We sell vacuum grippers to small packing and panel shops, and we need a rubber suction cup for them under our own label. It's a wear part: shops buy a bag and swap them as they tire, so it has to be cheap. We expect to sell about 50,000 a year, made for us under contract. They lift smooth, dry, flat sheets such as glass and laminate. Some machines stand by open doors in sun and weather. There's no oil on the work.

One cup must lift 1.5 kg slowly from above at 0.6 bar of vacuum, with a decent reserve before it lets go. The clear patch on the sheet is 40 mm across and the cup has to stay inside it, even when pressed flat. It may add at most 15 mm to the tool's length. Sheets can lie 2 mm high or low in total and 2 degrees out of level, and the cup has to make up for that. Once gripped, the sheet shouldn't sag more than 1 mm as its weight comes on.

It has to fit the hollow screw and holder we already sell. The screw goes in from the work side and has an M5 x 6 thread, then a plain stem 6.4 mm across and 5 mm long with its end rounded 0.3 mm, then a head 10.5 mm across and 2.5 mm thick with 0.4 mm edge radii. It has a 4 mm hex socket and a 2.5 mm air bore. The stem bottoms on the holder, which has a flat face on a 14 mm hexagon. The joint has to be airtight with no extra seals, and the steel head must never touch the sheet. People should be able to change a cup with one key, leaving the holder on the machine.

**Design reasoning**

**What the lift asks for**

The payload weighs 1.5 × 9.81 = 14.7 N. I take "a decent reserve" as a factor of about two, so the cup should hold about 29 N, and I check the rubber at 30 N. The sheet can lie 2 mm out in height. Two degrees across a 30 mm cup adds 30 × tan 2° = 1.0 mm. The lip therefore has to follow about 3 mm. Heights below count from the rim plane of the relaxed cup.

**1. One flat skirt, no bellows**

A bellows follows uneven work better. But the screw's stem and head take 7.5 mm of the 15 mm allowed, so its folds would be crowded around and below the head. Folds also stretch again when the weight comes on, and the sheet may sag only 1 mm. A single skirt gives the 3 mm needed and then lies flat on the sheet, which steadies the load.

**2. A 31 mm rim**

Pull is vacuum times sealed area. The land that touches the sheet starts at 29.5 mm diameter: π/4 × 29.5² = 683 mm², and 683 × 0.06 N/mm² = 41 N. That full figure can't be used, because the lip slides inward under load and the area shrinks. I estimate that the cup lets go at about 29 N, which is still to be tested.

- A 25 mm cup with the same lip would seal on 23.5 mm: 434 mm² × 0.06 = 26 N in theory. That is under twice the load before any sliding.
- A larger cup would take up the margin in the 40 mm patch. Flattened, the dish and sealing band unroll from 7.6 mm in plan to 8.6 mm, so the rim moves out by about 1 mm a side, to about 33 mm. That leaves roughly 3 mm all round for placing the tool.

**3. Heights stacked around the screw**

- **Stop bead:** its lowest point is 3.7 mm above the rim, which sets the stroke.
- **Counterbore floor:** it is at 7 mm. The 2.5 mm head then sits 0.75 mm behind the bead before tightening.
- **Web above the floor:** it is 5.9 mm thick and the stem is 5 mm long. Tightening squeezes it by 0.9 mm, or 15%.
- **Seat:** it is a step 0.1 mm deep in the top face, which brings the height to 13 mm.

**4. A joint that seals itself**

The stem bottoms on the holder, so the squeeze is set by lengths and not by how hard someone turns the key. It presses the seat onto the holder's face. With 0.3 mm of moulding error in the web, at least 0.6 mm of squeeze remains.

The hole is 6 mm, so the 6.4 mm stem stretches it by 7% and holds the cup centred. The seat is the seal that keeps outside air out, since it lies around both the stem and the thread. The M5 thread passes through freely. A 6.5 mm mouth tapering over 1 mm guides the stem in.

The boss is 16 mm across with a 1.7 mm edge radius. That leaves a 12.6 mm flat top, which the 14 mm hexagon covers completely. The seat is 12.4 mm across.

**5. Room and strength around the head**

The 11.5 mm counterbore clears the head by 0.5 mm all round. Its floor has a 0.5 mm corner radius, and the head's rounded edge is clear of it as the head seats.

- **Floor:** the head bears on a ring from 6.5 to 9.7 mm, 41 mm² in area. 30 / 41 = 0.7 MPa. I estimate that the squeeze adds about 1 MPa.
- **Wall beside the floor:** it is about 2.7 mm thick with a section of about 118 mm². 30 / 118 = 0.25 MPa.

Rubber of this kind tears at about 8 MPa or more.

**6. A skirt that bends before the boss does**

A 4.5 mm flare carries the skirt into the boss without a sharp corner. The skirt is 2.5 mm thick at its root beside the bead, 1.8 to 2.0 mm through the middle, and 1.3 mm where the sealing band begins. The thin lip conforms first while the thick boss keeps its shape around the screw.

The dish is hollow and 4 mm deep. At 27 mm diameter it turns into a steeper band that runs down to the land. The land is a ring only 0.25 mm wide, so a light touch presses it hard enough to start the seal.

**7. A bead to keep steel off the sheet**

A low bead rings the counterbore, 0.25 mm proud of the dish, with its inner edge rounded 0.4 mm. If the tool is pushed down hard, the bead meets the sheet before the head can. After tightening I expect the head to lie about 1.3 mm behind it.

**8. EPDM, 65 Shore A**

Sun, weather and ozone crack nitrile. Silicone would survive them but costs more and tears more easily. EPDM stands up to weather at a low price. Its weakness is mineral oil, which swells it, and this work is free of oil.

**9. Compression moulding, with the split kept off the seal**

At 50,000 a year a steel mould with many impressions pays. With 25 impressions, for example, that is 2,000 press cycles. Injection moulding would make the same shape faster but needs a dearer mould and runners, and this volume doesn't need the speed.

The cavity forms the outside and the seat. One stepped core forms the whole underside and the hole. No face of the underside overhangs along the axis, so there is no undercut, and the short straight walls strip without draft. The mould parts at the rim's outer edge, 0.2 mm up. A small bevel keeps that line away from the land. Parting at the land itself would put flash across the seal.

**Making**

1. Mix and sheet the EPDM, then cut slugs 5 to 10% heavier than the cup.
2. Load one slug per impression, close, open briefly to vent, and cure at about 170 °C for 3 to 8 minutes.
3. Strip the cup off the core.
4. Trim flash at the rim and at the top mouth of the hole.
5. Inspect the land, hole and seat for nicks and blisters.

The mould steel is cut about 2% oversize for shrinkage and polished where it forms the land.

**Fitting and changing**

1. Wet the screw's stem with water, never mineral oil.
2. Push the screw in from the dish side, thread first.
3. Drive it into the holder with a 4 mm hexagon key through the dish until the stem bottoms.
4. Check that the head lies behind the bead and that the lip is round.
5. Test grip and release on clean glass.

To change a cup, undo the screw. The holder and hose stay on the machine.

**Check against the brief**

| Target | Verdict |
|---|---|
| 1.5 kg at 0.6 bar, with reserve | To be tested: 41 N in theory, about 29 N expected, about twice the load |
| Inside a 40 mm patch when flat | Met: about 33 mm |
| At most 15 mm of added length | Met: 13 mm |
| 2 mm in height plus 2 degrees | To be tested: 3.0 mm needed, 3.7 mm of stroke |
| Sag under 1 mm | To be tested: about 0.6 mm expected |
| Fits the screw and holder | Met by the sizes above |
| Airtight without extra seals | To be tested: 15% squeeze behind the seat |
| Steel never touches the sheet | To be tested under a hard push: about 1.3 mm expected behind the bead |
| Sun and weather | Met by the choice of EPDM |
| One key, holder stays on | Met |
| Cheap, 50,000 a year | Not costed: one piece of about 2.4 cm³ × 1.15 g/cm³ = 2.8 g, with no insert |

**Trade-offs I accept**

- The inward slide of the lip costs over a quarter of the theoretical pull.
- On an upright face I would allow only half the payload, because friction carries it.
- The hole's top mouth carries flash beside the seat, so careless trimming there can cause a leak.
- The cup drops its load once the line is vented. Holding vacuum through a failure is the gripper's job.

design.py (build123d, millimetres) builds the pieces and their assembly, and ends with product, the parts list, where each made piece names the folder of its shop programs. Its other words: bodies: what moves as one, the first standing still; order: each copy with the way it comes from, and how far; show: about six seconds of the product at work; part_of: the larger machine; limbs: a latch, tab or flap that bends as part of its piece; yearly: how many are made in a year; spec: the ratings, loads, sizes and flows of such a product; tools: tool points with their payload.

FILE: design.py
"""Flat vacuum suction cup, sold without a fitting: one moulding of black rubber."""

from math import radians, tan

from build123d import *


RIM_D = 31
HEIGHT = 13

# Boss. The gripper's hollow M5 cup screw goes in from the dish side, thread first, and a straight key drives it
# into the G1/8 holder on the seat. Its head stays in the counterbore and never passes through the hole.
# Its stem stretches the hole by 7% and stops on the holder with the web squeezed 15%, which seals the seat.
# Screw: thread M5 x 6, stem 6.4 x 5 with its end rounded R0.3, head 10.5 x 2.5 with edges R0.4,
# hexagon socket 4, air bore 2.5. Holder: flat face, hexagon 14. Both are sold separately
BOSS_D = 16
BOSS_EDGE_R = 1.7
SEAT_D = 12.4  # fine step in the top face, where the holder's face seals
SEAT_DEPTH = 0.1
HOLE_D = 6
LEAD_IN_D = 6.5  # the mouth in the counterbore, where the screw's stem enters
LEAD_IN_LENGTH = 1
COUNTERBORE_D = 11.5
COUNTERBORE_Z = 7  # its floor passes the load to the screw's head
COUNTERBORE_R = 0.5  # corner of that floor

# Skirt, outside: a flare, a shallow shoulder, and a crowned lip that thins toward the rim.
FLARE_R = 4.5
SHOULDER_D = 24
SHOULDER_Z = 4
SHOULDER_SLOPE = 15
LIP_CROWN_R = 16
RIM_Z = 0.6  # top of the rim's edge

# Skirt, inside: a bevel, the land that meets the work, a steep sealing band, the dish and a stop bead.
BEVEL_Z = 0.2  # the mould parts here, clear of the land
LAND_D = 30
SEAL_D = 29.5
BAND_D = 27
BAND_Z = 0.9
DISH_R = 40
DISH_DEPTH = 4
BEAD_D = 14.3
BEAD_SLOPE = 15
BEAD_EDGE_R = 0.4

# Rating on smooth, dry work. The relaxed sealing circle gives 41 N in theory; under load the lip slides
# inward, and the cup lets go at about 29 N.
VACUUM_BAR = 0.6
PULL_N = 30  # the most that the rubber has to carry
PAYLOAD_KG = 1.5  # lifted slowly from above: about half of what pulls the cup off
HOSE_BORE = 4  # of the gripper that draws the air

# Stroke, from rim to bead. Vacuum lays the skirt flat on the work; the tightened screw's head lies 1.3 behind the bead.
STROKE = 3.7
LOADED_STROKE = 3.1  # with the payload hanging
SWING = 1


def circle_edge(part, d, z):
    """The circular edge of diameter d at height z."""
    circles = part.edges().filter_by(GeomType.CIRCLE)
    return [e for e in circles if abs(e.radius - d / 2) < 0.01 and (e.arc_center - Vector(0, 0, z)).length < 0.01]


def make_cup():
    boss_foot_z = SHOULDER_Z + (SHOULDER_D - BOSS_D) / 2 * tan(radians(SHOULDER_SLOPE))
    bead_z = DISH_DEPTH - (BEAD_D - COUNTERBORE_D) / 2 * tan(radians(BEAD_SLOPE))
    shoulder, rim = (SHOULDER_D / 2, SHOULDER_Z), (RIM_D / 2, RIM_Z)
    bead_root, band = (BEAD_D / 2, DISH_DEPTH), (BAND_D / 2, BAND_Z)
    upward = (Align.CENTER, Align.CENTER, Align.MIN)

    with BuildPart() as cup:
        # Boss and skirt
        with BuildSketch(Plane.XZ):
            with BuildLine():
                Polyline(rim, (RIM_D / 2, BEVEL_Z), (LAND_D / 2, 0), (0, 0), (0, HEIGHT),
                         (BOSS_D / 2, HEIGHT), (BOSS_D / 2, boss_foot_z), shoulder)
                RadiusArc(shoulder, rim, LIP_CROWN_R)
            make_face()
        revolve(axis=Axis.Z)
        fillet(circle_edge(cup, BOSS_D, HEIGHT), BOSS_EDGE_R)
        fillet(circle_edge(cup, BOSS_D, boss_foot_z), FLARE_R)

        # Sealing band, dish and stop bead
        with BuildSketch(Plane.XZ):
            with BuildLine():
                Polyline(band, (SEAL_D / 2, 0), (0, 0), (0, bead_z), (COUNTERBORE_D / 2, bead_z), bead_root)
                RadiusArc(bead_root, band, DISH_R)
            make_face()
        revolve(axis=Axis.Z, mode=Mode.SUBTRACT)

        # Counterbore for the screw's head
        Cylinder(COUNTERBORE_D / 2, COUNTERBORE_Z, align=upward, mode=Mode.SUBTRACT)
        fillet(circle_edge(cup, COUNTERBORE_D, bead_z), BEAD_EDGE_R)
        fillet(circle_edge(cup, COUNTERBORE_D, COUNTERBORE_Z), COUNTERBORE_R)

        # Stem hole, with the holder's seat above it and the screw's lead-in below
        with Locations((0, 0, HEIGHT)):
            CounterBoreHole(HOLE_D / 2, SEAT_D / 2, SEAT_DEPTH)
        with Locations((0, 0, COUNTERBORE_Z)):
            Cone(LEAD_IN_D / 2, HOLE_D / 2, LEAD_IN_LENGTH, align=upward, mode=Mode.SUBTRACT)
    return cup.part


if __name__ == "__main__":
    cup = make_cup()
    assembly = Compound(children=[
        Location((0, 0, 0)) * cup,  # Cup-1
    ])

# The cup has no drive, valve or electrics: the gripper moves it, draws the air and lets it in again.
product = {
    "name": "Flat rubber vacuum cup, 31 mm",
    "yearly": 50000,
    "part_of": "vacuum gripper",
    "pieces": {"Cup": {"folder": "cup", "material": "rubber EPDM", "finish": "black rubber"}},  # 65 Shore A
    "bodies": {"cup": ["Cup-1"]},
    # The cup has no hinge. The boss sinks straight down as the skirt bends flat all round and the rim
    # spreads to 33.3; on uneven work the boss also tilts a few degrees any way
    "limbs": [{"name": "Cup-stroke", "of": "Cup-1", "box": [[-RIM_D, -RIM_D, STROKE], [RIM_D, RIM_D, HEIGHT + 1]],
               "at": [0, STROKE / tan(radians(SWING)), STROKE], "axis": [1, 0, 0], "range": [0, SWING]}],
    "order": [{"put": ["Cup-1"]}],
    "show": [
        {"move": {"Cup-stroke": SWING}, "seconds": 2},  # vacuum draws the cup down
        {"move": {"Cup-stroke": SWING * LOADED_STROKE / STROKE}, "seconds": 1.5},  # it takes the payload
        {"move": {"Cup-stroke": SWING}, "seconds": 1},  # the payload is set down
        {"move": {"Cup-stroke": 0}, "seconds": 1.5},  # air comes in and the rubber springs back
    ],
    "tools": [{"on": "Cup-1", "at": [0, 0, 0], "payload_kg": PAYLOAD_KG}],
    "spec": {
        "size": [RIM_D, RIM_D, HEIGHT],
        "grams": 3,
        # The screw's head pulls on a ring of the counterbore's floor, not at its centre
        "loads": [{"on": "Cup-1", "newtons": PULL_N, "way": [0, 0, 1], "at": [0, 0, COUNTERBORE_Z]}],
        "flows": [{"of": "air", "bar": -VACUUM_BAR, "in": [0, 0, BAND_Z], "out": [0, 0, HEIGHT - 1], "bore": HOSE_BORE}],
    },
}
